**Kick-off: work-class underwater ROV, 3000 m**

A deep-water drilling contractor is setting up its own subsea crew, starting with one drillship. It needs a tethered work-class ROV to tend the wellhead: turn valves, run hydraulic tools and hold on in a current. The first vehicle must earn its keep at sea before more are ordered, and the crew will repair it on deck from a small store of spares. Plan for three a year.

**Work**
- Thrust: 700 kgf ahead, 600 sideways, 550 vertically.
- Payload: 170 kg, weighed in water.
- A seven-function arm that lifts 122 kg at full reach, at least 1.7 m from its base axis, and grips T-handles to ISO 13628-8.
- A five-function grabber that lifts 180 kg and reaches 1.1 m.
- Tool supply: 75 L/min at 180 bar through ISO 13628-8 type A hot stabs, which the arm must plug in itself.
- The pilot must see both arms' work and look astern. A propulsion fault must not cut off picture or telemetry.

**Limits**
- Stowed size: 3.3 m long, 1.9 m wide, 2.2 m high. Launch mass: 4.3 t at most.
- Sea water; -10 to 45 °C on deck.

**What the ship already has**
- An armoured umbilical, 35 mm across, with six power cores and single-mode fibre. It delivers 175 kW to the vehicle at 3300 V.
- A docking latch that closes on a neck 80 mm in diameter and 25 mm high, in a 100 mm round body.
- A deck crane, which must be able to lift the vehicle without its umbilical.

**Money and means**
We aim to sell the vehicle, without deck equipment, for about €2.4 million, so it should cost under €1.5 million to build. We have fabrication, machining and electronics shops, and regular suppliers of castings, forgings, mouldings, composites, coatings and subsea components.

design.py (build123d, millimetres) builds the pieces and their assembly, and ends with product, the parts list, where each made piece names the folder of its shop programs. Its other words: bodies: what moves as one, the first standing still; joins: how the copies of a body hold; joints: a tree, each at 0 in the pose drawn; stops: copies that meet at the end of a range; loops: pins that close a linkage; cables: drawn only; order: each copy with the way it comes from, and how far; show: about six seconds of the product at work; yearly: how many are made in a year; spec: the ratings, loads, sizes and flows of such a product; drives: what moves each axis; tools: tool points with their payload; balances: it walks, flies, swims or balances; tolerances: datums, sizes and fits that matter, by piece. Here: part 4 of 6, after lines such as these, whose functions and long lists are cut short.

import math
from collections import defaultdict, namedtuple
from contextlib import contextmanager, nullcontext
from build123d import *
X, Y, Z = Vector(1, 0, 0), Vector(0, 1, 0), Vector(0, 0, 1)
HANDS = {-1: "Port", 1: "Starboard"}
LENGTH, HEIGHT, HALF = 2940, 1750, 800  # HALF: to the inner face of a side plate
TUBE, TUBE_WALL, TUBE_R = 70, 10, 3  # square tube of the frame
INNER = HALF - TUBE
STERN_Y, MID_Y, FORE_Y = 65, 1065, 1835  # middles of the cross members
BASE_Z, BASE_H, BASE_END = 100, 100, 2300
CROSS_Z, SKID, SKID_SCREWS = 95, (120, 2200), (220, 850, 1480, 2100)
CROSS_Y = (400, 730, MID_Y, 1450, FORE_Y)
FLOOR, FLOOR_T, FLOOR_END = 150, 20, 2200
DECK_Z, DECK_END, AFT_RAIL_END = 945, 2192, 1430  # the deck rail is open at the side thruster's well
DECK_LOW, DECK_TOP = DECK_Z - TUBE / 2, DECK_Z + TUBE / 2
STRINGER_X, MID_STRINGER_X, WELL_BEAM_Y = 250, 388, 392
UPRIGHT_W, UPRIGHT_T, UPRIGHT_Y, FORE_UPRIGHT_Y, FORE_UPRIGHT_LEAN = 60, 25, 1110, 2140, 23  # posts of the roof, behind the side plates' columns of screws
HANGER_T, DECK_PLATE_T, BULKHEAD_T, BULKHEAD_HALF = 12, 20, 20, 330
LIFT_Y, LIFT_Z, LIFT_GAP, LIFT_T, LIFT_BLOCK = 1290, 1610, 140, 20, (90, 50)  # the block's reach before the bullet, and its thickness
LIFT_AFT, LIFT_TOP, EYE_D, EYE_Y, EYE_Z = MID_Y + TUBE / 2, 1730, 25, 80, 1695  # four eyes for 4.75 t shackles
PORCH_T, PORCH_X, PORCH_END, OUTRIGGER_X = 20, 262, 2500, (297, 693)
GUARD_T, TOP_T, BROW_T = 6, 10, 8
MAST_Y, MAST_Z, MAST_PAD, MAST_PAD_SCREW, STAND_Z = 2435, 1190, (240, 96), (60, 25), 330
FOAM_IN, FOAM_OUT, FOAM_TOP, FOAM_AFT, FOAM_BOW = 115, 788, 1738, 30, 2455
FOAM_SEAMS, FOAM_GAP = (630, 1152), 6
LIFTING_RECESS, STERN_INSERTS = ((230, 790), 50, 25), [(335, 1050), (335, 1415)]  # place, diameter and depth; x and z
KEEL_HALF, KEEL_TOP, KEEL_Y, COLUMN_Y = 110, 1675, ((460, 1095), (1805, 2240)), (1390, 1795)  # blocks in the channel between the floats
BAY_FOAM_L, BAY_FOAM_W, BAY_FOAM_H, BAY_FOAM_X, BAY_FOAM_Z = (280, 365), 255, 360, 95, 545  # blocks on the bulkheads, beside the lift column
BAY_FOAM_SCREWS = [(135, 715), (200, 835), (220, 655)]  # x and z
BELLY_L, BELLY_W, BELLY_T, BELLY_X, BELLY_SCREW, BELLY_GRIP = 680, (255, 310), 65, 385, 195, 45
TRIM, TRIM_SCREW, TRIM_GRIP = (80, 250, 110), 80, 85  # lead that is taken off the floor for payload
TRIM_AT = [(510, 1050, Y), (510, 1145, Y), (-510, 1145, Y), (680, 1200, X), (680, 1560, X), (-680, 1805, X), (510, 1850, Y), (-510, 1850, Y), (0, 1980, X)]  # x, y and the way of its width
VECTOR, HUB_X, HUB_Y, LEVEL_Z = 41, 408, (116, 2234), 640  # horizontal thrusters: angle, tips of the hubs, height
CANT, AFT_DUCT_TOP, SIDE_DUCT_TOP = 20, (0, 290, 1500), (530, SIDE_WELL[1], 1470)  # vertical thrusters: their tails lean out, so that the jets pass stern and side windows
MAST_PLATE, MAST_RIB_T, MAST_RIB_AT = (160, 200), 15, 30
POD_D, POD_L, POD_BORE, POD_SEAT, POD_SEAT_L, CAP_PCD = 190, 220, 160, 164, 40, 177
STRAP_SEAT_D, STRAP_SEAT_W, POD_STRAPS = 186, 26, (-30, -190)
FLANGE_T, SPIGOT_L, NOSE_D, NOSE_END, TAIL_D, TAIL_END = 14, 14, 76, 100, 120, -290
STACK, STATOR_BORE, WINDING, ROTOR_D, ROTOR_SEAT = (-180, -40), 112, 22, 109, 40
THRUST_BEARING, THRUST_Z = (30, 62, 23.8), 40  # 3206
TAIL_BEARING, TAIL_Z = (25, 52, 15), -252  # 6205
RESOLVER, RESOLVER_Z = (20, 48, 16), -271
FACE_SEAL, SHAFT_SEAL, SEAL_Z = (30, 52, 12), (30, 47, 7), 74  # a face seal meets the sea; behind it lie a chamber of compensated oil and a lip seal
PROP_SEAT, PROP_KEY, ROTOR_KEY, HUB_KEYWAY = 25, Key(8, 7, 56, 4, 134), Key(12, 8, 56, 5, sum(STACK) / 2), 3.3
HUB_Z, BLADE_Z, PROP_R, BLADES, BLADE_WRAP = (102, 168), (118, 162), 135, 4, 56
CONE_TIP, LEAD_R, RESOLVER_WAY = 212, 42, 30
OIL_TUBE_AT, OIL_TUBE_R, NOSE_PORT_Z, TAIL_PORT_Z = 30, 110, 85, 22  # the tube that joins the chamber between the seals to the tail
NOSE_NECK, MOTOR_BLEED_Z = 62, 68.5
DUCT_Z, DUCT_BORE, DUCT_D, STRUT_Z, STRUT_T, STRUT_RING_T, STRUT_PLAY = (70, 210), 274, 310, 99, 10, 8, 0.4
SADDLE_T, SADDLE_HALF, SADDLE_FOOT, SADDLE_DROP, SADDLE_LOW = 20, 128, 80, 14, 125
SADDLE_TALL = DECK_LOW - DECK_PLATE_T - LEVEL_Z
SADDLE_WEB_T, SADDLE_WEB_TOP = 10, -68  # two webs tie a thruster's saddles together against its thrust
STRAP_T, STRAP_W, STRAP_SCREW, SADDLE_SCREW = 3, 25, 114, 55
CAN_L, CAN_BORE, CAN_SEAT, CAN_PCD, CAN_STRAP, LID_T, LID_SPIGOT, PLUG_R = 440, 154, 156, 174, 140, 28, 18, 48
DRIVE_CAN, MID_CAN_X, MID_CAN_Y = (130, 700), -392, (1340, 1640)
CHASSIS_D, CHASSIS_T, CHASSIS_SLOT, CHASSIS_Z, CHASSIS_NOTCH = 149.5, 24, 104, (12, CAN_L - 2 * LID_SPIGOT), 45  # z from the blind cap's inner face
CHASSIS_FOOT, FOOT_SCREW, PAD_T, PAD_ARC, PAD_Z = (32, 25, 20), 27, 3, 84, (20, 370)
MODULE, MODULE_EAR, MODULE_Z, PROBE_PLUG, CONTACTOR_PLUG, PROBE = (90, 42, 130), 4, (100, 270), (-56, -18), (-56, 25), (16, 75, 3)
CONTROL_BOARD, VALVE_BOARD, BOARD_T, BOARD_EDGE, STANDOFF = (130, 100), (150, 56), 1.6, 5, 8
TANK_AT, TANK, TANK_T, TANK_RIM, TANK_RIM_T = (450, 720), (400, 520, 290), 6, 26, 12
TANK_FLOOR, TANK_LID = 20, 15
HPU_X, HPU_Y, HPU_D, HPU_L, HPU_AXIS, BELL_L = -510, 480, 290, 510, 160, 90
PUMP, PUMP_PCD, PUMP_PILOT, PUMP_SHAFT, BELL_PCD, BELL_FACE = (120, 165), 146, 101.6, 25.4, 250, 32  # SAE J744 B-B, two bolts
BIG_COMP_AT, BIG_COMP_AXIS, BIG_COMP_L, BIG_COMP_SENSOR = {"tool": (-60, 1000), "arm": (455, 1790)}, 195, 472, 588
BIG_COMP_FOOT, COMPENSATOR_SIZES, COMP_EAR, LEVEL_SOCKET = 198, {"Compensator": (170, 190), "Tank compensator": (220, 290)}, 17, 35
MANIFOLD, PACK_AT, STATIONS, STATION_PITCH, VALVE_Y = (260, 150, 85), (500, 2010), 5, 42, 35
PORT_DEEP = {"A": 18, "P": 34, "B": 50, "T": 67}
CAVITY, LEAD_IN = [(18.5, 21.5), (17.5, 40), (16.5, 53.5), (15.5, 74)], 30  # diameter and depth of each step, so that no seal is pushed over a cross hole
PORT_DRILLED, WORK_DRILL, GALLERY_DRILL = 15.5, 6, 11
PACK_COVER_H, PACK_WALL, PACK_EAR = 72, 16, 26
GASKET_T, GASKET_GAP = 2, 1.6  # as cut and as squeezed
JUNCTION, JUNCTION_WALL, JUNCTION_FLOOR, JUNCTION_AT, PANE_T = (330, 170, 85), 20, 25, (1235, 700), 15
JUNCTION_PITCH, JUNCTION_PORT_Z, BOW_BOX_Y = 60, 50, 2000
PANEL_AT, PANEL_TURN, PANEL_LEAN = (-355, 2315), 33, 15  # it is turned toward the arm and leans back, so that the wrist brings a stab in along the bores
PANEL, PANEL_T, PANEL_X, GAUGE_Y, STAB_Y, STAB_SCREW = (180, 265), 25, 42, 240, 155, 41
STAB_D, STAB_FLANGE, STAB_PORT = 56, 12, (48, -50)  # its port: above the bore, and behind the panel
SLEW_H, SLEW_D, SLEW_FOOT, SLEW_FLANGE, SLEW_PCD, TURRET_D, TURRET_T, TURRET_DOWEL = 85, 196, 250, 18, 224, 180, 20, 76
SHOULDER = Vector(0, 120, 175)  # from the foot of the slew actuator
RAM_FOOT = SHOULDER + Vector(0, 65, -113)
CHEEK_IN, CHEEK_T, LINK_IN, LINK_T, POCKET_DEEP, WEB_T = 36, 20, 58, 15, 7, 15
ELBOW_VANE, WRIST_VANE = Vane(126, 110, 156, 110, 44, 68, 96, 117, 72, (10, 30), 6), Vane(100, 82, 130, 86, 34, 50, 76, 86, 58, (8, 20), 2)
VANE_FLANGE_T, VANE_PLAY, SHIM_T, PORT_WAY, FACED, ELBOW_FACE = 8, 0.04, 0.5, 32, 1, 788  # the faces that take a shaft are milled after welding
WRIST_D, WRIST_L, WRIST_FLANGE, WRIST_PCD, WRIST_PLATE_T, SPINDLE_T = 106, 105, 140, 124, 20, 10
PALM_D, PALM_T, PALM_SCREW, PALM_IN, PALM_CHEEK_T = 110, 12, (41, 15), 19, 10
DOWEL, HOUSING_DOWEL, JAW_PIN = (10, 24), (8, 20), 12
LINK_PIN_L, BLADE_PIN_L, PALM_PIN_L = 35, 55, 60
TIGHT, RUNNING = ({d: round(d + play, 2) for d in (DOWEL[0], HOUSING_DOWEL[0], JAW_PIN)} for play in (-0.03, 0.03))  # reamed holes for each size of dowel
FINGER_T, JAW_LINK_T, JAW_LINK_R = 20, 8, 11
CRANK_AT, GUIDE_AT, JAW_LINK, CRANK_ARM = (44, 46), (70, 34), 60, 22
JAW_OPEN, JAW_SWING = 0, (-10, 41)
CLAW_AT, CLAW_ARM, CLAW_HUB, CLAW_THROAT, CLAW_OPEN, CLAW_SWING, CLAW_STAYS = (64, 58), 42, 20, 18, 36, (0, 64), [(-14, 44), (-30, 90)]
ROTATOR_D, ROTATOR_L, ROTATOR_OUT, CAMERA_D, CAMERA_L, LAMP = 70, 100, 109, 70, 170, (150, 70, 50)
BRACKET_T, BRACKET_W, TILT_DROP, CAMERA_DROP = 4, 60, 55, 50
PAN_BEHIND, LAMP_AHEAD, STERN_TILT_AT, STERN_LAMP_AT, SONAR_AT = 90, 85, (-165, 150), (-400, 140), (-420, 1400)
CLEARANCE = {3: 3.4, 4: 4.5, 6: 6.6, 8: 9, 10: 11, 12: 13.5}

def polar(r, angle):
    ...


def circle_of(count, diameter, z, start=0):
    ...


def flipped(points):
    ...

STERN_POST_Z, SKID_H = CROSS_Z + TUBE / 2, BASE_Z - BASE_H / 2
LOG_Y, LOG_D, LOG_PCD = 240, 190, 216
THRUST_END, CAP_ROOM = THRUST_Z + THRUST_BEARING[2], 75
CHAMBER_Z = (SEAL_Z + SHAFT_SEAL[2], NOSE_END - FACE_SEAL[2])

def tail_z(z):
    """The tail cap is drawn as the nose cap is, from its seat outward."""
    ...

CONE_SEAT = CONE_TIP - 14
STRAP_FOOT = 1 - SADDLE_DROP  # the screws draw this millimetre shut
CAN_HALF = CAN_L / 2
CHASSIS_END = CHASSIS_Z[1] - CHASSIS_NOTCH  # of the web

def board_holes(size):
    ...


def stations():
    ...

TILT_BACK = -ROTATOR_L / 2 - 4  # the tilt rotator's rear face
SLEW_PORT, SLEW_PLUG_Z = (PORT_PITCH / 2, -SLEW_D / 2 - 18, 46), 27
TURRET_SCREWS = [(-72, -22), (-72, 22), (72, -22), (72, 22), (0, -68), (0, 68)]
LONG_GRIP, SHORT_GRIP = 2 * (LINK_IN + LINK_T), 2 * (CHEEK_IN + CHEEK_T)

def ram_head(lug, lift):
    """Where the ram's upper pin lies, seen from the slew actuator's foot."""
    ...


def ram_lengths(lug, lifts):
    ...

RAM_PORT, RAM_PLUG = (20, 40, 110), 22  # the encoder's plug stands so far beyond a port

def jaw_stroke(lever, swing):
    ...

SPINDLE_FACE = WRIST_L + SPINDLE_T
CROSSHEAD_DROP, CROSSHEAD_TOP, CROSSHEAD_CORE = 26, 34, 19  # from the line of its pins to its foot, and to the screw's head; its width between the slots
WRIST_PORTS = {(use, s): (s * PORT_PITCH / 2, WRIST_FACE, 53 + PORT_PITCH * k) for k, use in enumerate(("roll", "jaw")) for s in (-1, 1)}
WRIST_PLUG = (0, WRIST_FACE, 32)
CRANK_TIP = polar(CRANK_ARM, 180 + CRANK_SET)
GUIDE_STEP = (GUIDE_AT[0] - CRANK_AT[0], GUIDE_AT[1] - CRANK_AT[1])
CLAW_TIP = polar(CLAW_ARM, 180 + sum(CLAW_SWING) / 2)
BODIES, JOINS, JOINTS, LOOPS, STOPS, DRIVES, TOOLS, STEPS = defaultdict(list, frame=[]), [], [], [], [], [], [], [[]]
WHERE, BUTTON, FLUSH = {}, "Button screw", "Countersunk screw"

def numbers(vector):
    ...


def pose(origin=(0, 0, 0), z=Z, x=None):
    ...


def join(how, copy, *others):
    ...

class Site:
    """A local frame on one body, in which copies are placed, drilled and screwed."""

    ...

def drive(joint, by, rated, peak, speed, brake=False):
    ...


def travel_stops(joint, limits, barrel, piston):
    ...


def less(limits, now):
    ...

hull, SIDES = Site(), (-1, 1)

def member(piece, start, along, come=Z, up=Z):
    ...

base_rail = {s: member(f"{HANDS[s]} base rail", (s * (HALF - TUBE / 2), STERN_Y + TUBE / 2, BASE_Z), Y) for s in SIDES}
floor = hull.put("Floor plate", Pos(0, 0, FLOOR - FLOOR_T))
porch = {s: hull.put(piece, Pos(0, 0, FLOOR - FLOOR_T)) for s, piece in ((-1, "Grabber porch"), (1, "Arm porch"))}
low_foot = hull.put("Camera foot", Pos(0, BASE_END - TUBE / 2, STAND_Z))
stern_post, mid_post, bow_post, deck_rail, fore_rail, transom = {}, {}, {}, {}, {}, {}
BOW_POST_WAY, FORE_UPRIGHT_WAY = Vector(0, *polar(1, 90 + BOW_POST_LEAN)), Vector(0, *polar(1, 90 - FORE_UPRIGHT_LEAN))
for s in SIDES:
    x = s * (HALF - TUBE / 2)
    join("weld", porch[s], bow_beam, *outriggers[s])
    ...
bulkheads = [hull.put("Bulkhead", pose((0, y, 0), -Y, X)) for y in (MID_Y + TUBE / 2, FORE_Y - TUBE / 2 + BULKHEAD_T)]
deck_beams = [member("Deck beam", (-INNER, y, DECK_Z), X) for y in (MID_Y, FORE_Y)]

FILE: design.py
with hull.aside("lift column", Z, 1600):
    lift_block = hull.put("Lift block", pose((0, LIFT_Y, LIFT_Z), Z, Y))
    lift_web = hull.put("Lift web", pose((0, LIFT_AFT + LIFT_T, 0), -Y, X), -Y, 100)
    lift_plates = [hull.put("Lift plate", pose((s * (LIFT_GAP + LIFT_T) / 2 - LIFT_T / 2, 0, 0), X, Y), X * s) for s in SIDES]
    join("weld", lift_block, lift_web, *lift_plates)
join("weld", lift_web, deck_beams[0], bulkheads[0], *lift_plates)
for s, lift_plate in zip(SIDES, lift_plates):
    join("weld", lift_plate, floor, *bulkheads, *deck_beams)
    for y in (LIFT_Y - EYE_Y, LIFT_Y + EYE_Y):
        hull.drill(lift_plate, (s * (LIFT_GAP + LIFT_T) / 2 + LIFT_T / 2, y, EYE_Z), -X, EYE_D, LIFT_T)
aft_stringer, mid_stringer, fore_stringer, bow_deck_beam, thruster_plate, uprights = {}, {}, {}, {}, {}, {}
SADDLES_OUT = CONE_TIP - sum(POD_STRAPS) / 2  # from a hub's tip to the middle of its saddles
for s in SIDES:
    aft_stringer[s] = member("Aft stringer", (s * STRINGER_X, STERN_Y + TUBE / 2, DECK_Z), Y)
    mid_stringer[s] = member("Mid stringer", (s * MID_STRINGER_X, MID_Y + TUBE / 2, DECK_Z), Y)
    fore_stringer[s] = member("Fore stringer", (s * STRINGER_X, FORE_Y + TUBE / 2, DECK_Z), Y)
    bow_deck_beam[s] = member("Bow deck beam", (s * INNER, DECK_END - TUBE / 2, DECK_Z), -X * s, up=Z * s)
    join("weld", aft_stringer[s], transom[s], deck_beams[0])
    join("weld", mid_stringer[s], *deck_beams)
    join("weld", fore_stringer[s], deck_beams[1], bow_deck_beam[s])
    join("weld", bow_deck_beam[s], fore_rail[s])
    join("weld", member("Side well beam", (s * INNER, AFT_RAIL_END - TUBE / 2, DECK_Z), -X * s), deck_rail[s], mid_stringer[s])
    uprights[s] = [member(piece, (s * (HALF - UPRIGHT_T / 2), y, DECK_TOP), way, up=X * s) for piece, y, way in (("Upright", UPRIGHT_Y, Z), (f"{HANDS[s]} fore upright", FORE_UPRIGHT_Y, FORE_UPRIGHT_WAY))]
    for post, rail in zip(uprights[s], (deck_rail[s], fore_rail[s])):
        join("weld", post, rail)
    for end, stringer, rail, hub_y in ((1, aft_stringer[s], deck_rail[s], HUB_Y[0]), (-1, fore_stringer[s], fore_rail[s], HUB_Y[1])):
        middle = (0, hub_y + end * polar(SADDLES_OUT, VECTOR)[0], DECK_LOW - DECK_PLATE_T * (s * end > 0))
        thruster_plate[s, end] = hull.put("Thruster plate", pose(middle, Z * s * end, X * s), -Z, 200)
        join("weld", thruster_plate[s, end], stringer, rail)
well_beam = member("Well beam", (TUBE / 2 - STRINGER_X, WELL_BEAM_Y, DECK_Z), X)
can_plate = hull.put("Can plate", Pos(0, DRIVE_CAN[1], DECK_LOW - DECK_PLATE_T), -Z, 200)
junction_plate = hull.put("Junction plate", Pos(0, BOW_BOX_Y, DECK_LOW - HANGER_T), -Z, 200)
panel_site = hull.on(Pos(*PANEL_AT, FLOOR) * Rot(0, 0, -PANEL_TURN) * Rot(PANEL_LEAN, 0, 0) * pose(z=Y, x=-X))
panel = panel_site.put("Gauge panel")
stern_shelf = hull.put("Stern shelf", Pos(0, 0, DECK_LOW - HANGER_T), -Z, 200)
join("weld", well_beam, *aft_stringer.values())
join("weld", can_plate, *aft_stringer.values())
join("weld", junction_plate, *fore_stringer.values())
join("weld", panel, porch[-1])
join("weld", stern_shelf, transom[-1], aft_stringer[-1])


def lying(origin, axis, foot):
    """The site of a pod or can, whose saddles lie toward foot."""
    return hull.on(pose(origin, axis, (-foot).cross(axis)))


THRUSTERS, mast_plates = {}, {}
for name, piece, beam, (x, y, z), out in (("aft vertical", "Aft mast", well_beam, AFT_DUCT_TOP, -Y), ("port vertical", "Side mast", mid_stringer[-1], flipped([SIDE_DUCT_TOP])[0], -X),
                                          ("starboard vertical", "Side mast", mid_stringer[1], SIDE_DUCT_TOP, X)):
    along, across = polar(1, CANT)
    axis = Z * along - out * across
    THRUSTERS[name] = site = lying(Vector(x, y, z) - axis * DUCT_Z[1], axis, -out * along - Z * across)
    astride = hull.on(pose((math.copysign(MID_STRINGER_X, x), y, DECK_Z) if x else (0, WELL_BEAM_Y, DECK_Z), out.cross(Z), out))
    ribs = [astride.put(piece, Pos(0, 0, s * MAST_RIB_AT - MAST_RIB_T / 2), X + Y, 200) for s in SIDES]
    mast_plates[name] = site.put("Mast plate", pose((0, -SADDLE_LOW, -POD_L / 2), -Y, X), Y, 100)
    for rib in ribs:
        join("weld", rib, beam, mast_plates[name])


def trim(piece, site, spread, high, grip, out=(), slide=()):
    """A block of foam or lead that is screwed to the floor, which lies at z = 0 above it."""
    unit = site.put(piece, Pos(0, 0, -high), path=[numbers(move) for move in slide or (site.way(-Z) * (high + 20), *out)])
    site.screws(12, grip + 15, [(s * spread[0], s * spread[1], -grip) for s in SIDES], Z, [(unit, grip)], floor, sunk=high - grip, out=[site.way(-Z) * (high - grip), *out] if out else ())


column = hull.put("Column foam", Pos(0, sum(COLUMN_Y) / 2, FLOOR), Z, LIFT_Z)
hull.screws(10, 40, [(0, y, FLOOR - FLOOR_T) for y in (1520, 1680)], Z, [(floor, FLOOR_T)], column, FLUSH)
for s in SIDES:
    skid = member("Skid", (s * (HALF - TUBE / 2), SKID[0], SKID_H / 2), Y, X * s)
    hull.screws(10, 60, [(s * (HALF - TUBE / 2), y, 4) for y in SKID_SCREWS], Z, [(skid, SKID_H - 4)], base_rail[s], FLUSH, sunk=4)


def anode(place, base):
    site = hull.on(place)
    unit = site.put("Anode", travel=60)
    site.screws(6, 12, [(s * 63, 0, 5) for s in SIDES], -Z, [(unit, 5)], base)


for s in SIDES:
    anode(pose((s * 560, STERN_Y - TUBE / 2, DECK_Z), -Y, X), transom[s])
    anode(pose((s * 470, DECK_END, DECK_Z), Y, X * s), bow_deck_beam[s])
    anode(pose((s * INNER, MID_Y, 740), -X * s, Z), mid_post[s])
    anode(pose((s * 305, MID_Y + TUBE / 2 - BULKHEAD_T, 620), -Y, Z), bulkheads[0])
    anode(pose((s * 305, FORE_Y - TUBE / 2 + BULKHEAD_T, 450), Y, Z), bulkheads[1])
for x in (-PANEL_X, PANEL_X):
    panel_site.port("Gauge", (x, PANEL[1], PANEL_T / 2), -Y, panel, WORK_DRILL, PANEL[1] - GAUGE_Y)
    panel_site.fitting("Hose fitting", (x, GAUGE_Y, 0), Z, panel, PORT_DRILLED + 2)
    receptacle = panel_site.put("Hot stab receptacle", Pos(x, STAB_Y, 0), [-Z * 130, Y * 270, Z * 700])
    panel_site.screws(8, 35, [(x, STAB_Y + s * STAB_SCREW, PANEL_T) for s in SIDES], -Z, [(panel, PANEL_T)], receptacle)
    panel_site.fitting("Main fitting", (x, STAB_Y + STAB_PORT[0], STAB_PORT[1]), Z, receptacle, 20)


# ---------------------------------------------------------------- 2. saddles, then the thrusters, which are built on the bench
def saddles(name, site, piece, height, levels, base, thickness, head="Screw", out=()):
    """Two saddles; a thruster's are welded to their webs on the bench."""
    with site.aside(f"{name} cradle", Y, 150) if name in THRUSTERS else nullcontext():
        copies = [site.put(piece, Pos(0, 0, z - SADDLE_T / 2), Y, 150) for z in levels[:1]]
        webs = [site.put(f"{piece} web", pose((s * (SADDLE_FOOT - SADDLE_WEB_T / 2) - SADDLE_WEB_T / 2, 0, -POD_L / 2), X, -Z), X * s, 60) for s in SIDES if name in THRUSTERS]
        copies.append(site.put(piece, Pos(0, 0, levels[1] - SADDLE_T / 2), Y, 150))
    for web in webs:
        join("weld", web, *copies)
    for z, copy in zip(levels, copies):
        site.screws(10, 30 if thickness <= HANGER_T else 40, [(s * SADDLE_SCREW, -height - thickness, z) for s in SIDES], Y, [(base, thickness)], copy, head, out=out)
    return copies


def straps(site, levels, seats, held, out=()):
    for z, seat in zip(levels, seats):
        strap = site.put("Clamp strap", Pos(0, 0, z), Y, 130)
        site.screws(8, 20, [(s * STRAP_SCREW, STRAP_FOOT + STRAP_T, z) for s in SIDES], -Y, [(strap, STRAP_T), (None, 1)], seat, out=out)
        join("clamp", strap, held)


def end_cap(site, piece, seal, spigot_length, come=Z):
    cap = site.put(piece, come=come)
    site.put(seal, Pos(0, 0, 1 - spigot_length / 2), -Z, 30)
    return cap


def thruster(name, site, come, travel):
    turning, tail = site.on(body=f"{name} propeller"), site.on(Pos(0, 0, -POD_L) * Rot(0, 180, 0))
    with site.aside(f"{name} thruster", come, travel):
        pod = site.put("Oil filled pod")
        stator = site.put("Motor stator", travel=240)
        with site.aside(f"{name} rotor", Z, 320):
            shaft = turning.put("Thruster shaft")
            thrust_inner = turning.put("Thrust bearing inner", Pos(0, 0, THRUST_Z), travel=150)
            thrust_outer = site.put("Thrust bearing outer", Pos(0, 0, THRUST_Z), also=True)
            turning.put("Shaft circlip", Pos(0, 0, THRUST_END + 0.05), travel=120)
            with site.aside(f"{name} nose", Z, 200):
                nose = end_cap(site, "Nose cap", "Pod seal", SPIGOT_L)
            site.put("Bore circlip", Pos(0, 0, THRUST_Z - 2.05), -Z, 330)
            turning.put("Rotor key", pose((ROTOR_SEAT / 2 - ROTOR_KEY.sunk, 0, 0), X, Y), X, 40)
            rotor = turning.put("Motor rotor", Pos(0, 0, STACK[0]), -Z, 250)
            tail_inner = turning.put("Tail bearing inner", Pos(0, 0, TAIL_Z), -Z, 60)
            site.put("Tail bearing outer", Pos(0, 0, TAIL_Z), also=True)
            resolver = turning.put("Resolver rotor", Pos(0, 0, RESOLVER_Z), -Z, 40)
            lip_seal = site.put("Shaft seal", Pos(0, 0, SEAL_Z), travel=110)
            seal_case = site.put("Face seal case", Pos(0, 0, CHAMBER_Z[1]), travel=100)
            seal_sleeve = turning.put("Face seal sleeve", Pos(0, 0, CHAMBER_Z[1]), also=True)
        with site.aside(f"{name} struts", Z, 180):
            strut_ring = site.put("Strut ring", Pos(0, 0, FLANGE_T))
            spokes = [site.on(Rot(0, 0, 45 + 90 * k)) for k in range(4)]
            struts = [spoke.put("Duct strut", pose((0, STRUT_T / 2, 0), -Y, X), travel=120) for spoke in spokes]
        site.screws(6, 35, circle_of(6, CAP_PCD, FLANGE_T + STRUT_RING_T), -Z, [(strut_ring, STRUT_RING_T), (nose, FLANGE_T)], pod)
        with tail.aside(f"{name} tail", Z, 100):
            tail_cap = end_cap(tail, "Tail cap", "Pod seal", SPIGOT_L)
            resolver_stator = site.put("Resolver stator", Pos(0, 0, RESOLVER_Z), travel=100)
            tail.fitting("Thruster connector", (0, -LEAD_R, tail_z(TAIL_END)), -Z, tail_cap, tail_z(TAIL_END) - 8)
            tail.drill(tail_cap, (0, -RESOLVER_WAY, 10), Z, 5, tail_z(RESOLVER_Z) - 15)
            tail.fitting("Hose fitting", (0, 0, tail_z(TAIL_END)), -Z, tail_cap, 18)
            tail.fitting("Port plug", (0, LEAD_R, tail_z(TAIL_END)), -Z, tail_cap, tail_z(TAIL_END) - 8)  # drain
            tail.fitting("Tube fitting", (0, CAP_ROOM + 5, TAIL_PORT_Z), -Y, tail_cap, CAP_ROOM + 5 - LEAD_R)
        tail.screws(6, 25, circle_of(6, CAP_PCD, FLANGE_T), -Z, [(tail_cap, FLANGE_T)], pod)
        for piece, angle, z in (("Tube fitting", OIL_TUBE_AT, NOSE_PORT_Z), ("Bleed screw", -90, NOSE_PORT_Z), ("Bleed screw", -90, MOTOR_BLEED_Z)):
            site.on(Rot(0, 0, angle)).fitting(piece, (NOSE_D / 2, 0, z), -X, nose, 18)
        turning.put("Propeller key", pose((PROP_SEAT / 2 - PROP_KEY.sunk, 0, 0), X, Y), X, 40)
        turning.put("Propeller", travel=100)
        cone = turning.put("Hub cone", travel=60)
        turning.screws(10, 50, [(0, 0, CONE_SEAT)], -Z, [(None, CONE_SEAT - HUB_Z[1] + 2)], shaft)
        duct = site.put("Duct", travel=180)
        for spoke, strut in zip(spokes, struts):
            spoke.screws_on_plastic("Small washer", 30, [(DUCT_D / 2, 0, STRUT_Z)], -X, [(duct, (DUCT_D - DUCT_BORE) / 2 + STRUT_PLAY)], strut)
    join("weld", strut_ring, *struts)
    join("glue", stator, pod)  # epoxy
    join("glue", resolver_stator, tail_cap)  # retaining compound
    join("glue", shaft, rotor, resolver)  # retaining compound; the rotor slips on by hand, and its key takes the torque
    join("press", shaft, thrust_inner, tail_inner, seal_sleeve)
    join("press", nose, seal_case, lip_seal)  # each seal's case is 0.15 to 0.3 over its bore, ISO 6194, and is drawn as fitted
    site.joint(name, "hinge", turning.body, Z)
    drive(name, (stator, rotor), 75, 120, 10800)
    return pod


for name, site in THRUSTERS.items():
    seats = saddles(name, site, "Low saddle", SADDLE_LOW, POD_STRAPS, mast_plates[name], HANGER_T, out=[site.way(-Y) * 105, Z * 700])
    straps(site, POD_STRAPS, seats, thruster(name, site, [Y * 20, Z * 700], 0))

level_seats = {}
for (s, end), hanger in thruster_plate.items():
    name = f"{HANDS[s].lower()} {'aft' if end > 0 else 'fore'}"
    along, across = polar(1, VECTOR)
    axis = Vector(-s * across, -end * along, 0)
    THRUSTERS[name] = lying(Vector(s * HUB_X, HUB_Y[end < 0], LEVEL_Z) - axis * CONE_TIP, axis, Z)
    level_seats[name] = s, end, saddles(name, THRUSTERS[name], "Tall saddle", SADDLE_TALL, POD_STRAPS, hanger, DECK_PLATE_T)
CAN_STRAPS = (-CAN_STRAP, CAN_STRAP)
CANS = {f"{HANDS[s].lower()} drive": lying((s * DRIVE_CAN[0], DRIVE_CAN[1], LEVEL_Z), -Y, Z) for s in SIDES}
can_seats = {name: saddles(name, site, "Tall saddle", SADDLE_TALL, CAN_STRAPS, can_plate, DECK_PLATE_T) for name, site in CANS.items()}
for name, y in zip(("power", "control"), MID_CAN_Y):
    CANS[name] = lying((MID_CAN_X, y, FLOOR + SADDLE_TALL), -X, -Z)
    can_seats[name] = saddles(name, CANS[name], "Tall saddle", SADDLE_TALL, CAN_STRAPS, floor, FLOOR_T, FLUSH)


# ---------------------------------------------------------------- 3. what hangs under the deck
COMPENSATORS = {}


def compensator(name, at, axis, foot, base, come=Z, piece="Compensator", out=()):
    """at: the middle of its closed end, on the face that it is screwed to."""
    d, long = COMPENSATOR_SIZES[piece]
    site = lying(Vector(at) - foot * (d / 2 + 10), axis, foot)
    with site.aside(f"{name} compensator", come, 500):
        unit = site.put(piece)
        site.fitting("Hose fitting", (0, 0, long), -Z, unit, 20)
    site.screws(8, 20, [(s * (d / 2 + COMP_EAR), -d / 2, 55) for s in SIDES], -Y, [(unit, 10)], base, out=out)
    COMPENSATORS[name] = site.on(Pos(0, 0, long))


def lamp(name, site, base, thickness, length=20):
    unit = site.put("Lamp", travel=100)
    site.screws(6, length, [(s * 30, 0, -thickness) for s in SIDES], Z, [(base, thickness)], unit)
    LAMPS[name] = site


def fix_camera(name, site, piece, base, thickness, length):
    unit = site.put(piece, travel=100)
    site.screws(6, length, [(0, s * 18, -thickness) for s in SIDES], Z, [(base, thickness)], unit)
    CAMERAS[name].append(site)


def rotator(name, site, base, thickness, length, limits, come=Z):
    housing = site.put("Rotator housing", come=come, travel=150)
    output = site.put("Rotator output", body=name, also=True)
    site.screws(6, length, [(0, s * 15, -thickness) for s in SIDES], Z, [(base, thickness)], housing)
    site.joint(name, "hinge", name, Z, limits)
    drive(name, (housing, output), 20, 30, 30)
    ROTATORS[name] = site
    return output


def tilt_head(name, site, base, cameras):
    """A bracket on base with the tilt rotator, and the cameras on their own bracket."""
    holder = site.put("Pan bracket", travel=100)
    site.screws(6, 12, [(0, s * 15, BRACKET_T) for s in SIDES], -Z, [(holder, BRACKET_T)], base)
    output = rotator(name, site.on(pose((TILT_BACK, 0, TILT_DROP), X, -Z)), holder, BRACKET_T, 12, (-45, 45))
    head = site.on(Pos(0, 0, TILT_DROP), name)
    HEADS[name] = site
    with head.aside(f"{name} head", X, 150):
        carrier = head.put("Camera bracket")
        for piece, x in cameras:
            fix_camera(name, head.on(Pos(x, 0, CAMERA_DROP + BRACKET_T)), piece, carrier, BRACKET_T, 12)
    head.screws(6, 12, [(TILT_BACK + ROTATOR_OUT + BRACKET_T, s * 15, 0) for s in SIDES], -X, [(carrier, BRACKET_T)], output)


def pan_and_tilt(name, site, foot, cameras):
    """site lies on the outer face of the foot, amid the mast."""
    pan = site.on(Pos(0, -PAN_BEHIND, 0))
    output = rotator(f"{name} pan", pan, foot, TOP_T, 20, (-90, 90))
    tilt_head(f"{name} tilt", pan.on(Pos(0, 0, ROTATOR_OUT), f"{name} pan"), output, cameras)
    lamp(name, site.on(Pos(0, LAMP_AHEAD, -TOP_T) * Rot(0, 180, 0)), foot, TOP_T)


LAMPS, CAMERAS, ROTATORS, HEADS = {}, defaultdict(list), {}, {}
lamp("stern", hull.on(pose((*STERN_LAMP_AT, DECK_LOW - HANGER_T), -Z, X)), stern_shelf, HANGER_T)
for name, (s, end, seats) in level_seats.items():
    site = THRUSTERS[name]
    way_out = [Y * 20, Z * 480, Site(site.place.inverse()).way(-Y * end * 400)]
    straps(site, POD_STRAPS, seats, thruster(name, site, way_out, 0), [-Z * 140, X * s * 500])
compensator("aft thrusters", (0, WELL_BEAM_Y + 55, DECK_LOW), -Y, Z, well_beam, [Y * 30, Z * 600])
tilt_head("stern tilt", hull.on(pose((*STERN_TILT_AT, DECK_LOW - HANGER_T), -Z, X)), stern_shelf, [("Utility camera", 0)])


# ---------------------------------------------------------------- 4. pressure cans
def fit_board(site, piece, size, base):
    posts = [site.fitting("Standoff", (x, y, 0), -Z, base, 10) for x, y in board_holes(size)]
    card = site.put(piece, Pos(0, 0, STANDOFF), travel=100)
    for (x, y), post in zip(board_holes(size), posts):
        site.screws(3, 6, [(x, y, STANDOFF + BOARD_T)], -Z, [(None, BOARD_T)], None)
    return card


CAN_PORTS = [(0, 0, LID_T), *circle_of(6, 2 * PLUG_R, LID_T, 30)]  # those that no cable reaches are spares under dummy plugs
CAN_LOADS = {"port drive": ["Thruster drive"] * 4, "starboard drive": ["Thruster drive"] * 3, "power": ["Rectifier", *["Instrument supply"] * 3],
             "control": ["Fibre multiplexer", "Rate gyro", "Breaker module", "Controller board"]}
CAN_CAPS = {**dict.fromkeys(("port drive", "starboard drive"), ("Drive end cap", {0: "Bus penetrator", **dict.fromkeys((1, 3, 4, 6), "Thruster connector")})),
            "power": ("Power end cap", {0: "Feeder penetrator", 1: "Feed connector", 2: "Bus penetrator", 3: "Trunk connector", 5: "Bus penetrator"}),
            "control": ("Connector end cap", {2: "Fibre penetrator"})}  # the other ports take connectors for 24 V and data
MODULES, PROBES, RACKS, CHASSIS_EARTH = defaultdict(list), {}, {}, (-28, 0, CHASSIS_END)


def close_can(site, cap, can):
    """Six screws, and two tapped holes in which they jack the cap off again."""
    site.screws(6, 40, circle_of(6, CAN_PCD, LID_T), -Z, [(cap, LID_T)], can)
    for x, y, z in circle_of(2, CAN_PCD, LID_T, 30):
        site.drill(cap, (x, y, z), -Z, CLEARANCE[6], LID_T - 12)
        site.drill(cap, (x, y, 12), -Z, 6, 12, 12)


for name, site in CANS.items():
    front, back = site.on(Pos(0, 0, CAN_HALF)), site.on(Pos(0, 0, -CAN_HALF) * Rot(0, 180, 0))
    RACKS[name] = rack = site.on(Pos(0, 0, LID_SPIGOT - CAN_HALF))
    with site.aside(f"{name} can", [Y * 20, Z * 1000]):
        can = site.put("Pressure can")
        with back.aside(f"{name} blind cap", Z, 60):
            blind = end_cap(back, "Blind end cap", "Can seal", LID_SPIGOT)
            back.fitting("Vent valve", (0, 0, LID_T), -Z, blind, LID_T + LID_SPIGOT)
        close_can(back, blind, can)
        with front.aside(f"{name} rack", Z, CAN_L + 20):  # it is wired to its cap on the bench, and goes in whole
            lid = end_cap(front, CAN_CAPS[name][0], "Can seal", LID_SPIGOT)
            for k, port in enumerate(CAN_PORTS):
                front.fitting(CAN_CAPS[name][1].get(k, "Connector"), port, -Z, lid, LID_T + LID_SPIGOT)
            (wide, _, high), halves = CHASSIS_FOOT, [rack.on(Rot(0, 0, turn) * Pos(0, 0, CHASSIS_Z[1])) for turn in (0, 180)]
            feet = [half.put("Chassis foot", Pos((CHASSIS_SLOT - wide) / 2, 0, -high), -Z, 40) for half in halves]
            for half, foot in zip(halves, feet):
                half.screws(6, 30, [(FOOT_SCREW, 0, -high)], Z, [(foot, high)], lid)
            with rack.aside(f"{name} chassis", -Z, 60):
                chassis = rack.put("Chassis")
                rack.earth(CHASSIS_EARTH, chassis)
                for k, piece in enumerate(CAN_LOADS[name]):
                    bay = rack.on(Rot(0, 0, 180 * (k // 2)) * Pos(0, CHASSIS_T / 2, MODULE_Z[k % 2]))
                    if piece == "Controller board":
                        bay = bay.on(pose((0, 0, 0), Y, Z))
                        fit_board(bay, piece, CONTROL_BOARD, chassis)
                    else:
                        unit = bay.put(piece, come=Y, travel=80)
                        bay.screws(4, 10, [(25, MODULE_EAR, s * (MODULE[2] / 2 + 8)) for s in SIDES], -Y, [(unit, MODULE_EAR)], chassis)
                    MODULES[name].append(bay)
                PROBES[name] = probe = rack.on(Rot(0, 0, 180 * (site.way(Y).Z > 0)) * Pos(0, 0, CHASSIS_Z[0] - PROBE[2]))  # it reaches the can's lowest line
                unit = probe.put("Water probe", come=-Z, travel=20)
                probe.screws(4, 10, [(0, s * 6, 0) for s in SIDES], Z, [(unit, PROBE[2])], chassis)
                for turn in (0, 180):
                    join("glue", rack.put("Thermal pad", Rot(0, 0, turn), X * math.cos(math.radians(turn)), 40), chassis)
            for half, foot in zip(halves, feet):
                half.screws(6, 35, [(CHASSIS_D / 2, 0, -high / 2)], -X, [(chassis, (CHASSIS_D - CHASSIS_SLOT) / 2)], foot, FLUSH)
        close_can(front, lid, can)
    straps(site, CAN_STRAPS, can_seats[name], can)


# ---------------------------------------------------------------- 5. junction boxes, then the buoyancy
JUNCTION_PORTS = [(JUNCTION_PITCH * k, s * JUNCTION[1] / 2, JUNCTION_PORT_Z) for s in SIDES for k in range(-2, 3)]
JUNCTION_SCREWS, JUNCTION_EARTH, FIBRE_PORT = [(x, s * 45, -HANGER_T) for x in (-65, 65) for s in SIDES], (88, 50, JUNCTION_FLOOR), 7


def junction_box(site, piece, outer, fibre_port=None):
    """outer: what goes into the four larger ports."""
    box = site.put("Oil filled junction box")
    unit = site.put(piece, Pos(0, 0, JUNCTION_FLOOR), travel=100)
    site.screws(6, 16, [(s * 100, 0, JUNCTION_FLOOR + 6) for s in SIDES], -Z, [(unit, 6)], box)
    site.earth(JUNCTION_EARTH, box)
    for k, port in enumerate(JUNCTION_PORTS):
        site.fitting(outer if abs(port[0]) > JUNCTION_PITCH else "Fibre penetrator" if k == fibre_port else "Connector", port, -Y * math.copysign(1, port[1]), box, JUNCTION_WALL + 2)
    site.fitting("Hose fitting", (-JUNCTION[0] / 2, 0, JUNCTION_PORT_Z), X, box, JUNCTION_WALL + 2)
    site.fitting("Bleed screw", (JUNCTION[0] / 2, 0, JUNCTION_FLOOR + 4), -X, box, JUNCTION_WALL + 2)  # at the top, as either box hangs
    layers, z = [site.gasket("Junction gasket", JUNCTION[2])], JUNCTION[2] + GASKET_GAP
    for piece, thickness in (("Junction window", PANE_T), ("Window frame", GUARD_T)):
        layers.insert(0, (site.put(piece, Pos(0, 0, z), travel=60), thickness))
        z += thickness
    edge = [(v - JUNCTION_WALL) / 2 for v in JUNCTION[:2]]
    site.screws(6, 35, [(s * edge[0], y, z) for s in SIDES for y in (-25, 25)] + [(x, s * edge[1], z) for s in SIDES for x in (-90, 0, 90)], -Z, layers, box, lock="nylon patch")
    return box


termination = hull.on(pose((-MID_STRINGER_X - TUBE / 2 - HANGER_T, *JUNCTION_AT), -X, Z))
with termination.aside("termination box", [Z * 15, X * 700]):
    box = junction_box(termination, "Terminal block", "Penetrator", FIBRE_PORT)
    hanger = termination.put("Box hanger", Pos(0, 0, -HANGER_T), -Z, 100)
    termination.screws(8, 25, JUNCTION_SCREWS, Z, [(hanger, HANGER_T)], box)
termination.screws(10, 25, [(DECK_Z - JUNCTION_AT[1], s * 45, 0) for s in SIDES], -Z, [(hanger, HANGER_T)], mid_stringer[-1])
bow_box = hull.on(pose((0, BOW_BOX_Y, DECK_LOW - HANGER_T), -Z, X))
with bow_box.aside("bow junction box", [Z * 30, -Y * 500]):
    box = junction_box(bow_box, "Fuse block", "Trunk connector")
bow_box.screws(8, 25, JUNCTION_SCREWS, Z, [(junction_plate, HANGER_T)], box)

for piece, ends, base, thickness, bolts, heads in (
        ("Aft keel foam", KEEL_Y[0], can_plate, DECK_PLATE_T, [(0, DRIVE_CAN[1] + s * 110) for s in SIDES], [(s * (DRIVE_CAN[0] - SADDLE_SCREW), DRIVE_CAN[1] + z) for s in SIDES for z in CAN_STRAPS]),
        ("Fore keel foam", KEEL_Y[1], junction_plate, HANGER_T, [(s * JUNCTION_PITCH / 2, BOW_BOX_Y + s * 105) for s in SIDES], [(x, BOW_BOX_Y + y) for x, y, _ in JUNCTION_SCREWS])):
    keel = hull.put(piece, Pos(0, sum(ends) / 2, DECK_LOW), Z, 800)
    for head in heads:
        hull.drill(keel, (*head, DECK_LOW), Z, 20, 12)
    hull.screws(12, 35, [(*bolt, DECK_LOW - thickness) for bolt in bolts], Z, [(base, thickness)], keel, out=[-Z * 460, X * 900])

MID_FLOAT_Y = (FOAM_SEAMS[0] + FOAM_GAP + FOAM_SEAMS[1]) / 2
floats = {}
for s in SIDES:
    rail_x = INNER + 20
    for which, bolts in (("aft", [(540, 70, transom[s]), (rail_x, 560, deck_rail[s]), (STRINGER_X, 512, aft_stringer[s])]),
                         ("mid", [(rail_x, MID_FLOAT_Y - 90, deck_rail[s]), (rail_x, MID_FLOAT_Y + 90, deck_rail[s]), (STRINGER_X, MID_FLOAT_Y, aft_stringer[s])]),
                         ("fore", [(rail_x, 1300, deck_rail[s]), (600, FORE_Y, deck_beams[1]), (STRINGER_X, FORE_Y, deck_beams[1])])):
        floats[s, which] = module_copy = hull.put(f"{HANDS[s]} {which} buoyancy", come=THRUSTERS["aft vertical"].way(Z) if which == "aft" else Z, travel=950)
        for x, y, beam in bolts:
            hull.screws(12, 100, [(s * x, y, DECK_LOW)], Z, [(beam, TUBE)], module_copy, out=[-Z * 380, Y * 600] * ((x, y) == (STRINGER_X, FORE_Y)))
    for x, z in STERN_INSERTS:  # inserts for lifting eyes
        hull.drill(floats[s, "aft"], (s * x, FOAM_AFT, z), Y, 12, 30, 25)
    hull.drill(floats[s, "mid"], (s * LIFTING_RECESS[0][0], LIFTING_RECESS[0][1], FOAM_TOP - LIFTING_RECESS[2]), -Z, 12, 30, 25)


# ---------------------------------------------------------------- 6. hydraulics and transformer slide in over the floor
RESERVOIRS, FILTERS, PACKS = {}, {}, {}
FILTER_PORTS, FILTER_TAPS = {s: (s * 50, 0, 55) for s in SIDES}, {"gauge": (0, -50, 35), "A": (-26, -50, 55), "B": (26, -50, 55)}  # A and B pilot the tool circuit's shut-off valve
FILTER_RELIEF, FILTER_SENSOR = (-50, 0, 98), (50, 0, 98)
RESERVOIR_PORTS = {use: (piece, (x, y, BIG_COMP_L)) for use, piece, x, y in (("suction", "Suction fitting", -115, 0), ("return", "Main fitting", 115, 0), ("relief", "Main fitting", 70, 100),
                                                                           ("drain", "Hose fitting", -60, 110), ("bleed", "Bleed screw", 0, 155))}

PUMP_PORTS = {use: (piece, (x, y, PUMP[1] / 2)) for use, piece, x, y in (("suction", "Suction fitting", PUMP[0] / 2, 0), ("delivery", "Main fitting", -PUMP[0] / 2, 0), ("drain", "Hose fitting", 30, 78))}
for name, y, taps in (("tool", 1250, FILTER_TAPS), ("arm", 1600, ["gauge"])):
    FILTERS[name] = site = hull.on(pose((185, y, FLOOR), Z, Y))
    with hull.aside(f"{name} filter", X, 750):
        unit = site.put(f"{name.capitalize()} filter")
        for s, port in FILTER_PORTS.items():
            site.fitting("Main fitting", port, -X * s, unit, 25)
        site.fitting("Main fitting", FILTER_RELIEF, X, unit, 25)
        site.fitting("Pressure sensor", FILTER_SENSOR, -X, unit, 20)
        for tap in taps:
            site.fitting("Hose fitting", FILTER_TAPS[tap], Y, unit, 20)
    site.screws(8, 25, [(s * 63, -s * 35, 15) for s in SIDES], -Z, [(unit, 15)], floor, out=[Z * 300, X * 800])
for (name, at), s in zip(BIG_COMP_AT.items(), SIDES):
    RESERVOIRS[name] = site = lying((*at, FLOOR + BIG_COMP_AXIS), -Y, -Z)
    with hull.aside(f"{name} reservoir", X * s, 1100):
        unit = site.put("Reservoir")
        for piece, port in RESERVOIR_PORTS.values():
            site.fitting(piece, port, -Z, unit, 30)
    site.screws(10, 30, [(side * BIG_COMP_FOOT, 15 - BIG_COMP_AXIS, z) for side in SIDES for z in (15, 445)], -Y, [(unit, 15)], floor, out=[Z * 380, X * 600] * (s > 0))

hpu = lying((HPU_X, HPU_Y, FLOOR + HPU_AXIS), -Y, -Z)
PUMPS = {name: hpu.on(Pos(0, 0, BELL_L + k * PUMP[1])) for k, name in enumerate(("arm", "tool"))}
HPU_PLUG, HPU_VENT = (0, 50, -HPU_L), (0, -40, -HPU_L)
with hull.aside("hydraulic power unit", -Y, 1100):
    motor = hpu.put("Hpu motor")
    hpu.fitting("Penetrator", HPU_PLUG, Z, motor, 20)
    hpu.fitting("Hose fitting", HPU_VENT, Z, motor, 20)
    coupling = hpu.put("Pump coupling", travel=80)
    base = bell = hpu.put("Bell housing", travel=120)
    hpu.screws(10, 35, circle_of(8, BELL_PCD, 18, 22.5), -Z, [(bell, 18)], motor)
    for name, site in PUMPS.items():
        unit = site.put(f"{name.capitalize()} pump", travel=100)
        site.screws(12, 35, [(s * PUMP_PCD / 2, 0, 16) for s in SIDES], -Z, [(unit, 16)], base)
        for piece, port in PUMP_PORTS.values():
            site.fitting(piece, port, -X * math.copysign(1, port[0]), unit, 30)
        base = unit
    join("press", coupling, motor)
hpu.screws(12, 35, [(s * (HPU_D / 2 + 18), 20 - HPU_AXIS, z) for s in SIDES for z in (-110, 110 - HPU_L)], -Y, [(motor, 20)], floor)

tank = hull.on(Pos(*TANK_AT, FLOOR))
TANK_TOP = TANK_FLOOR + TANK[2] + TANK_RIM_T + GASKET_GAP + TANK_LID
TANK_PORTS, TANK_EARTH = [(-60, 150, TANK_TOP), (60, 150, TANK_TOP), (130, 60, TANK_TOP), (160, -220, TANK_TOP), (-60, 50, TANK_TOP)], (176, 75, TANK_FLOOR)
with hull.aside("transformer tank", X, 650):
    bottom = tank.put("Tank bottom")
    walls = [tank.put("Oil filled tank wall", Pos(0, 0, TANK_FLOOR) * Rot(0, 0, turn), travel=350) for turn in (0, 180)]
    rim = tank.put("Tank rim", Pos(0, 0, TANK_FLOOR + TANK[2]))
    core = tank.put("Transformer", Pos(0, 0, TANK_FLOOR), travel=350)
    tank.screws(8, 20, [(a * 148, b * 150, TANK_FLOOR + 10) for a in SIDES for b in SIDES], -Z, [(core, 10)], bottom)
    tank.earth(TANK_EARTH, bottom)
    gasket = tank.gasket("Tank gasket", TANK_TOP - TANK_LID - GASKET_GAP)
    lid = tank.put("Oil filled tank lid", Pos(0, 0, TANK_TOP - TANK_LID))
    edge = [v / 2 + TANK_RIM / 2 for v in TANK[:2]]
    heads = [(s * edge[0], y) for s in SIDES for y in (-200, -67, 67, 200)] + [(x, s * edge[1]) for s in SIDES for x in (-130, 0, 130)]
    tank.screws(8, 25, [(*head, TANK_TOP) for head in heads], -Z, [(lid, TANK_LID), gasket], rim)
    for piece, port in zip(("Penetrator", "Feeder penetrator", "Hose fitting", "Bleed screw", "Feed connector"), TANK_PORTS):
        tank.fitting(piece, port, -Z, lid, TANK_LID + 5)
    join("weld", walls[0], walls[1], bottom, rim)
    join("weld", walls[1], bottom, rim)
tank.screws(10, 35, [(a * (TANK[0] / 2 + 18), b * 135, TANK_FLOOR) for a in SIDES for b in SIDES], -Z, [(bottom, TANK_FLOOR)], floor)

compensator("fore thrusters", (-160, 1870, FLOOR), Y, -Z, floor, [Y * 300, Z * 900], out=[Z * 300, Y * 900])
compensator("instruments", (160, 1870, FLOOR), Y, -Z, floor)
compensator("tank", (500, 425, FLOOR), -Y, -Z, floor, piece="Tank compensator")
compensator("hpu", (-582, MID_Y + 55, DECK_LOW), -Y, Z, deck_beams[0], [Y * 20, Z * 100, Y * 120, Z * 100], out=[-Y * 190, X * 1500])

PACK_TOP = MANIFOLD[2] + GASKET_GAP + PACK_COVER_H
PACK_PLUG, PACK_VENT, PACK_BLEED = (0, -28, PACK_TOP), (60, -28, PACK_TOP), (-60, -28, PACK_TOP)
for s in SIDES:
    PACKS[s] = site = hull.on(Pos(s * PACK_AT[0], PACK_AT[1], FLOOR + HANGER_T))
    with hull.aside(f"{HANDS[s].lower()} valve pack", X * s, 500):
        manifold, (long, wide, high) = site.put("Manifold"), MANIFOLD
        for x in stations():
            site.drill(manifold, (x, VALVE_Y, high), -Z, 20, CAVITY[0][1], 12)
            site.put("Cartridge valve", Pos(x, VALVE_Y, high), travel=90)
            for port in "AB":
                site.port("Hose fitting", (x, wide / 2, high - PORT_DEEP[port]), -Y, manifold, WORK_DRILL, wide / 2 - VALVE_Y)
        for port in "PT":
            for end in SIDES:
                site.port("Port plug" if end == s == -1 else "Hose fitting", (end * long / 2, VALVE_Y, high - PORT_DEEP[port]), -X * end, manifold, GALLERY_DRILL, long / 2)
        fit_board(site.on(Pos(0, -28, high)), "Valve driver board", VALVE_BOARD, manifold)
        gasket = site.gasket("Valve cover gasket", high)
        cover = site.put("Oil filled valve cover", Pos(0, 0, high + GASKET_GAP), travel=80)
        heads = [(a * (long - PACK_WALL) / 2, b * 50) for a in SIDES for b in SIDES] + [(a * STATION_PITCH / 2, a * (wide / 2 - 6)) for a in SIDES]
        site.screws(6, 85, [(*head, PACK_TOP) for head in heads], -Z, [(cover, PACK_COVER_H), gasket], manifold)
        site.fitting("Connector", PACK_PLUG, -Z, cover, 20)
        site.fitting("Hose fitting", PACK_VENT, -Z, cover, 20)
        site.fitting("Bleed screw", PACK_BLEED, -Z, cover, 20)
        foot = site.put("Pack foot", Pos(0, 0, -HANGER_T), -Z, 30)
        site.screws(10, 30, [(a * 100, -45, -HANGER_T) for a in SIDES], Z, [(foot, HANGER_T)], manifold, FLUSH)
    site.screws(8, 25, [(a * (MANIFOLD[0] + PACK_EAR) / 2, b * 62, 0) for a in SIDES for b in SIDES], -Z, [(foot, HANGER_T)], floor, out=[Z * 190, X * 1500])

log = hull.put("Doppler log", Pos(0, LOG_Y, FLOOR), -Y, 400)
hull.on(Pos(0, LOG_Y, FLOOR)).screws(8, 20, circle_of(4, LOG_PCD, 12, 45), -Z, [(log, 12)], floor, out=[Z * 280, -Y * 400])
pan_and_tilt("low camera", hull.on(Pos(0, BASE_END - TUBE / 2, STAND_Z + TOP_T)), low_foot, [("Wide angle camera", 0)])

for s in SIDES:  # the after block slides in where the forward one will stand
    for piece, bulkhead, face, way, shift, out in (("Aft bay foam", bulkheads[0], LIFT_AFT, Y, [Y * 330], [-Y * 50, X * 1100]), ("Fore bay foam", bulkheads[1], FORE_Y - TUBE / 2, -Y, [], ())):
        middle = (s * (BAY_FOAM_X + BAY_FOAM_W / 2), face, BAY_FOAM_Z + BAY_FOAM_H / 2)
        unit = hull.put(piece, pose(middle, way, X), [*shift, X * s * 750])
        hull.screws(12, 40, [Vector(s * x, face, z) - way * BULKHEAD_T for x, z in BAY_FOAM_SCREWS], way, [(bulkhead, BULKHEAD_T)], unit, out=out)
BAYS = [(aft + fore) / 2 for aft, fore in zip(CROSS_Y, (*CROSS_Y[1:], FLOOR_END + 25))]
for k, y in enumerate(BAYS):
    for s in SIDES:
        trim(f"{'Narrow' if k < 2 else 'Wide'} belly foam", hull.on(Pos(s * BELLY_X, y, FLOOR - FLOOR_T)), (BELLY_SCREW, 0), BELLY_T, BELLY_GRIP)
for x, y, way in TRIM_AT:
    out = [Y * 95, X * 500] if y < MID_Y else [] if x else [Z * 85, X * 1000]  # round the mid post; over the compensators
    slide = [Z * 40, -Y * 300, -X * 500] if x < MID_CAN_X - CAN_HALF else ()  # under the cans' plugs, to the side window
    trim("Trim weight", hull.on(pose((x, y, FLOOR), -Z, way)), (0, TRIM_SCREW), TRIM[2], TRIM_GRIP, out, slide)


# ---------------------------------------------------------------- 7. arm and grabber
RAMS, VANES = {}, {}
VANE_PLUG_AT, PLUG_HOLE, BOOM_LEAD, LEAD_HOLE = 60, 12, (0, 21), 5  # where the leads of resolvers and encoders come out; a vane's plug stands between two of its screws


def pivot(site, piece, grip, at):
    pin = site.put(piece, pose(Vector(at) - X * grip / 2, X), -X, grip + 20)
    join("clamp", site.put("Pin circlip", pose(Vector(at) + X * (grip / 2 + 0.25), X), X, 20), pin)


def shoulder(name, foot, base, swing, lug, lift, lifts, ram):
    """Slew actuator, turret and ram; gives the site of the link that the ram lifts."""
    with foot.aside(f"{name} slew actuator", [Z * 20, Y * 500]):
        housing, rotor = foot.put("Slew housing", travel=150), foot.put("Slew rotor", body=f"{name} turret", also=True)
        for s in SIDES:
            foot.fitting("Hose fitting", (s * SLEW_PORT[0], *SLEW_PORT[1:]), Y, housing, PORT_DRILLED)
        foot.fitting("Sensor plug", (0, SLEW_PORT[1], SLEW_PLUG_Z), Y, housing, 12)
    foot.screws(12, 35, circle_of(8, SLEW_PCD, SLEW_FLANGE, 22.5), -Z, [(housing, SLEW_FLANGE)], base, out=[Z * 120, Y * 400])
    foot.joint(f"{name} slew", "hinge", f"{name} turret", Z, (-swing, swing))
    drive(f"{name} slew", (housing, rotor), 1200, 1200, 35, True)
    turret = foot.on(body=f"{name} turret")
    with turret.aside(f"{name} turret", [Z * 20, Y * 300]):
        seat = turret.put("Turret base", Pos(0, 0, SLEW_H))
        cheeks = [turret.put("Turret cheek", pose((s * (CHEEK_IN + CHEEK_T / 2) - CHEEK_T / 2, 0, 0), X, Y)) for s in SIDES]
        join("weld", seat, *cheeks)
        for s, cheek in zip(SIDES, cheeks):
            join("press", turret.put("Shoulder bush", pose(SHOULDER + X * s * (CHEEK_IN + CHEEK_T), -X * s), X * s, 40), cheek)
            turret.drill(seat, (s * TURRET_DOWEL, 0, SLEW_H + TURRET_T), -Z, TIGHT[DOWEL[0]], TURRET_T)
            join("press", turret.put("Flange dowel", Pos(s * TURRET_DOWEL, 0, SLEW_H - DOWEL[1] / 2), -Z, 40), seat)
    turret.screws(10, 35, [(x, y, SLEW_H + TURRET_T) for x, y in TURRET_SCREWS], -Z, [(seat, TURRET_T)], rotor)
    head = ram_head(lug, lift)
    along = (head - RAM_FOOT).normalized()
    barrel = turret.put(ram, pose(RAM_FOOT, along, X), Y, 300, f"{name} cylinder")
    piston = turret.put(f"{ram} rod", pose(head, along, X), body=f"{name} cylinder rod", also=True)
    pivot(turret, "Short pin", SHORT_GRIP, RAM_FOOT)
    stroke = less(ram_lengths(lug, lifts), (head - RAM_FOOT).length)
    turret.joint(f"{name} shoulder", "hinge", f"{name} upper", X, less(lifts, lift), SHOULDER)
    turret.joint(f"{name} cylinder swing", "hinge", f"{name} cylinder", X, at=RAM_FOOT)
    turret.joint(f"{name} ram", "slide", f"{name} cylinder rod", along, stroke, RAM_FOOT, f"{name} cylinder")
    LOOPS.append({"between": [f"{name} cylinder rod", f"{name} upper"], "at": numbers(turret.point(head)), "axis": numbers(turret.way(X))})
    travel_stops(f"{name} ram", stroke, barrel, piston)
    RAMS[name] = turret.on(pose(RAM_FOOT, along, X), f"{name} cylinder")
    for s in SIDES:
        RAMS[name].fitting("Hose fitting", (s * RAM_PORT[0], *RAM_PORT[1:]), -X * s, barrel, PORT_DRILLED)
    RAMS[name].fitting("Sensor plug", Vector(RAM_PORT) + Z * RAM_PLUG, -X, barrel, 12)
    drive(f"{name} ram", (barrel, piston), 40000, 40600, 60, True)
    return turret.on(Pos(SHOULDER) * Rot(lift, 0, 0), f"{name} upper")


def flanks(link, pieces, inserts=()):
    """Two side plates with what is screwed between them: copy, screw size and length, and the screws' (y, z)."""
    plates = []
    for s, piece in zip(SIDES, pieces):
        plates.append(link.put(piece, pose((s * (LINK_IN + LINK_T), 0, 0), X * s, Y), X * s, 100))
        for copy, d, length, heads in inserts:
            link.screws(d, length, [(s * (LINK_IN + LINK_T), y, z) for y, z in heads], -X * s, [(plates[-1], LINK_T)], copy)
    return plates


def vane_actuator(site, pieces, size, holder, body, turn=0):
    """A cartridge that slips along z into its link; the dowels in its flange take the torque. Its shaft belongs to the link that forks over it."""
    housing, shaft = site.put(pieces[0], travel=150), site.put(pieces[1], Rot(0, 0, turn), body=body, also=True)
    face, circle, (d, long) = size.wide / 2, (size.outside + size.flange) / 2, HOUSING_DOWEL
    for x, y, z in circle_of(size.dowels, circle, face, 90):
        site.drill(holder, (x, y, z - VANE_FLANGE_T), -Z, TIGHT[d], long - VANE_FLANGE_T + 2)
        join("press", site.put("Housing dowel", Pos(x, y, z - long), travel=40), holder)
    site.screws(6, 20, circle_of(6, circle, face), -Z, [(housing, VANE_FLANGE_T)], holder, FLUSH)
    return housing, shaft


def vane_flanges(name, site, size, cheeks, thickness, shaft, come):
    """Screws and dowels hold the shaft between two cheeks, on a shim at each end; the hoses and the resolver's plug go through the cheeks into its ends."""
    end, (d, long) = size.span / 2, DOWEL
    outside, plug = end + SHIM_T + thickness, polar(size.circle / 2, VANE_PLUG_AT)
    for s, cheek in zip(SIDES, cheeks):
        packing = site.put("Elbow shim" if size is ELBOW_VANE else "Wrist shim", Pos(0, 0, s * (end + SHIM_T / 2) - SHIM_T / 2), come, 120)
        site.screws(*size.screw, circle_of(6, size.circle, s * outside, 30), -Z * s, [(cheek, thickness), (packing, SHIM_T)], shaft)
        for x, y, z in circle_of(2, size.circle, s * outside):
            site.drill(cheek, (x, y, z), -Z * s, TIGHT[d], thickness)
            join("press", site.put("Flange dowel", pose((x, y, s * (end - long / 2)), Z * s), Z * s, 40), cheek)
        site.drill(cheek, (0, 0, s * outside), -Z * s, PORT_WAY, thickness)
        site.fitting("Hose fitting", (0, 0, s * end), -Z * s, shaft, PORT_DRILLED)
    site.drill(cheek, (*plug, outside), -Z, PLUG_HOLE, thickness)
    site.drill(packing, (*plug, end + SHIM_T), -Z, PLUG_HOLE, SHIM_T)
    site.fitting("Sensor plug", (*plug, end), -Z, shaft, 12)
    VANES[name] = site, end, plug


def hand(name, site, base, tool, pivots, lever, swing, opened, linkage):
    """Wrist motor, palm and jaw along z."""
    palm = site.on(Pos(0, 0, SPINDLE_FACE), f"{name} palm")
    lift, half_stroke = lever * math.sin(math.radians(opened - sum(swing) / 2)), jaw_stroke(lever, swing) / 2
    pins = pivots[0][1] + lift
    motor, spindle = site.put(f"{tool} wrist motor", travel=100), site.put(f"{tool} wrist spindle", body=palm.body, also=True)
    piston = palm.put(f"{tool} piston", Pos(0, 0, pins - CROSSHEAD_DROP), body=f"{name} piston", also=True)
    site.screws(6, 25, circle_of(6, WRIST_PCD, 12), -Z, [(motor, 12)], base)
    for port in WRIST_PORTS.values():
        site.fitting("Hose fitting", port, Y, motor, PORT_DRILLED)
    site.fitting("Sensor plug", WRIST_PLUG, Y, motor, 12)
    site.joint(f"{name} wrist roll", "hinge", palm.body, Z)
    drive(f"{name} wrist roll", (motor, spindle), 170, 205, 210, True)
    with palm.aside(f"{name} palm", Z, 80):
        flange = palm.put("Palm flange")
        cheeks = [palm.put(f"{tool} cheek", pose((0, s * (PALM_IN + PALM_CHEEK_T / 2) + PALM_CHEEK_T / 2, 0), -Y, X), travel=80) for s in SIDES]
    join("weld", flange, *cheeks)
    palm.screws(8, 25, [(a * PALM_SCREW[1], b * PALM_SCREW[0], PALM_T) for a in SIDES for b in SIDES], -Z, [(flange, PALM_T)], spindle)
    stroke = less((-half_stroke, half_stroke), lift)
    palm.joint(f"{name} jaw", "slide", f"{name} piston", Z, stroke)
    travel_stops(f"{name} jaw", stroke, spindle, piston)
    drive(f"{name} jaw", (spindle, piston), 26000, 26400, round(0.9 * half_stroke), True)
    halves = {HANDS[s].lower(): palm.on(Rot(0, 0, 90 - 90 * s)) for s in SIDES}
    with palm.aside(f"{name} jaw", Z, 150):
        head = palm.put(f"{tool} crosshead", pose((0, FINGER_T / 2, pins), -Y, X), body=f"{name} piston")
        fingers = [linkage(f"{name} {side}", half, f"{name} piston") for side, half in halves.items()]
    for half in halves.values():
        for u, w in pivots:
            join("press", half.put("Palm dowel", pose((u, -PALM_PIN_L / 2, w), Y), Y, 70), *cheeks)
    palm.on(body=f"{name} piston").screws(12, 80, [(0, 0, pins + CROSSHEAD_TOP)], -Z, [(head, CROSSHEAD_TOP + CROSSHEAD_DROP)], piston)  # from the front, between the fingers
    return palm, fingers[0]


def link_pair(name, half, piece, pivot_at, opened, pins, outer=None):
    """Two plates that swing as one about a dowel of the palm, with the dowels that join them; outer: two more plates, and the dowels that carry these."""
    swung = half.on(Pos(pivot_at[0], 0, pivot_at[1]) * Rot(0, opened, 0), name)

    def pair(plate_piece, inside):
        return [swung.put(plate_piece, pose((0, s * (inside + JAW_LINK_T / 2) + JAW_LINK_T / 2, 0), -Y, X), Y * s, 40) for s in SIDES]

    plates = pair(piece, FINGER_T / 2 + 0.5)
    for s, link in zip(SIDES, plates):
        join("press", swung.put("Link bush", pose((0, s * (FINGER_T / 2 + 0.5), 0), Y * s), Y * s, 20), link)
    for u, w in pins:
        join("press", swung.put("Link dowel", pose((u, -LINK_PIN_L / 2, w), Y), Y, 50), *plates)
    if outer:
        plates += pair(outer[0], PALM_IN + 0.5)
        for u, w in outer[1]:
            join("press", swung.put("Blade dowel", pose((u, -BLADE_PIN_L / 2, w), Y), Y, 70), *plates)
    swung.joint(name, "hinge", name, Y, on=half.body)
    return swung, plates[-1]


def slide_block(name, half, pivot_at, tip, opened, piston):
    """Slides in the crosshead, and the pin of the lever called name turns in it."""
    at, body = (Pos(pivot_at[0], 0, pivot_at[1]) * Rot(0, opened, 0) * Pos(tip[0], 0, tip[1])).position, f"{name} block"
    half.put("Slide block", pose(at + Y * FINGER_T / 2, -Y, X), X, 30, body)
    half.joint(body, "slide", body, X, at=at, on=piston)
    LOOPS.append({"between": [body, name], "at": numbers(half.point(at)), "axis": numbers(half.way(Y))})


def parallel_jaw(name, half, piston):
    u, w = (a + b for a, b in zip(CRANK_AT, polar(JAW_LINK, 90 - JAW_OPEN)))
    finger = half.put("Jaw finger", pose((u, 0, w), -Y, X), X, 100, f"{name} finger")
    for du, dw in ((0, 0), GUIDE_STEP):
        join("press", half.put("Finger bush", pose((u + du, -FINGER_T / 2, w + dw), Y), Y, 30, f"{name} finger"), finger)
    slide_block(f"{name} crank", half, CRANK_AT, CRANK_TIP, JAW_OPEN, piston)
    crank, _ = link_pair(f"{name} crank", half, "Jaw crank", CRANK_AT, JAW_OPEN, [CRANK_TIP, (0, JAW_LINK)])
    guide, _ = link_pair(f"{name} guide", half, "Jaw link", GUIDE_AT, JAW_OPEN, [(0, JAW_LINK)])
    crank.joint(f"{name} finger", "hinge", f"{name} finger", Y, at=(0, 0, JAW_LINK))
    LOOPS.append({"between": [guide.body, f"{name} finger"], "at": numbers(guide.point((0, 0, JAW_LINK))), "axis": numbers(half.way(Y))})
    return finger


def claw(name, half, piston):
    """The port fingers pass between the starboard blades."""
    piece, pins, outer = ("Claw finger", [CLAW_TIP, *CLAW_STAYS], None) if name.endswith("port") else ("Claw lever", [CLAW_TIP], ("Claw blade", CLAW_STAYS))
    slide_block(f"{name} finger", half, CLAW_AT, CLAW_TIP, CLAW_OPEN, piston)
    return link_pair(f"{name} finger", half, piece, CLAW_AT, CLAW_OPEN, pins, outer)[1]


PORCH_TOP = FLOOR - FLOOR_T + PORCH_T
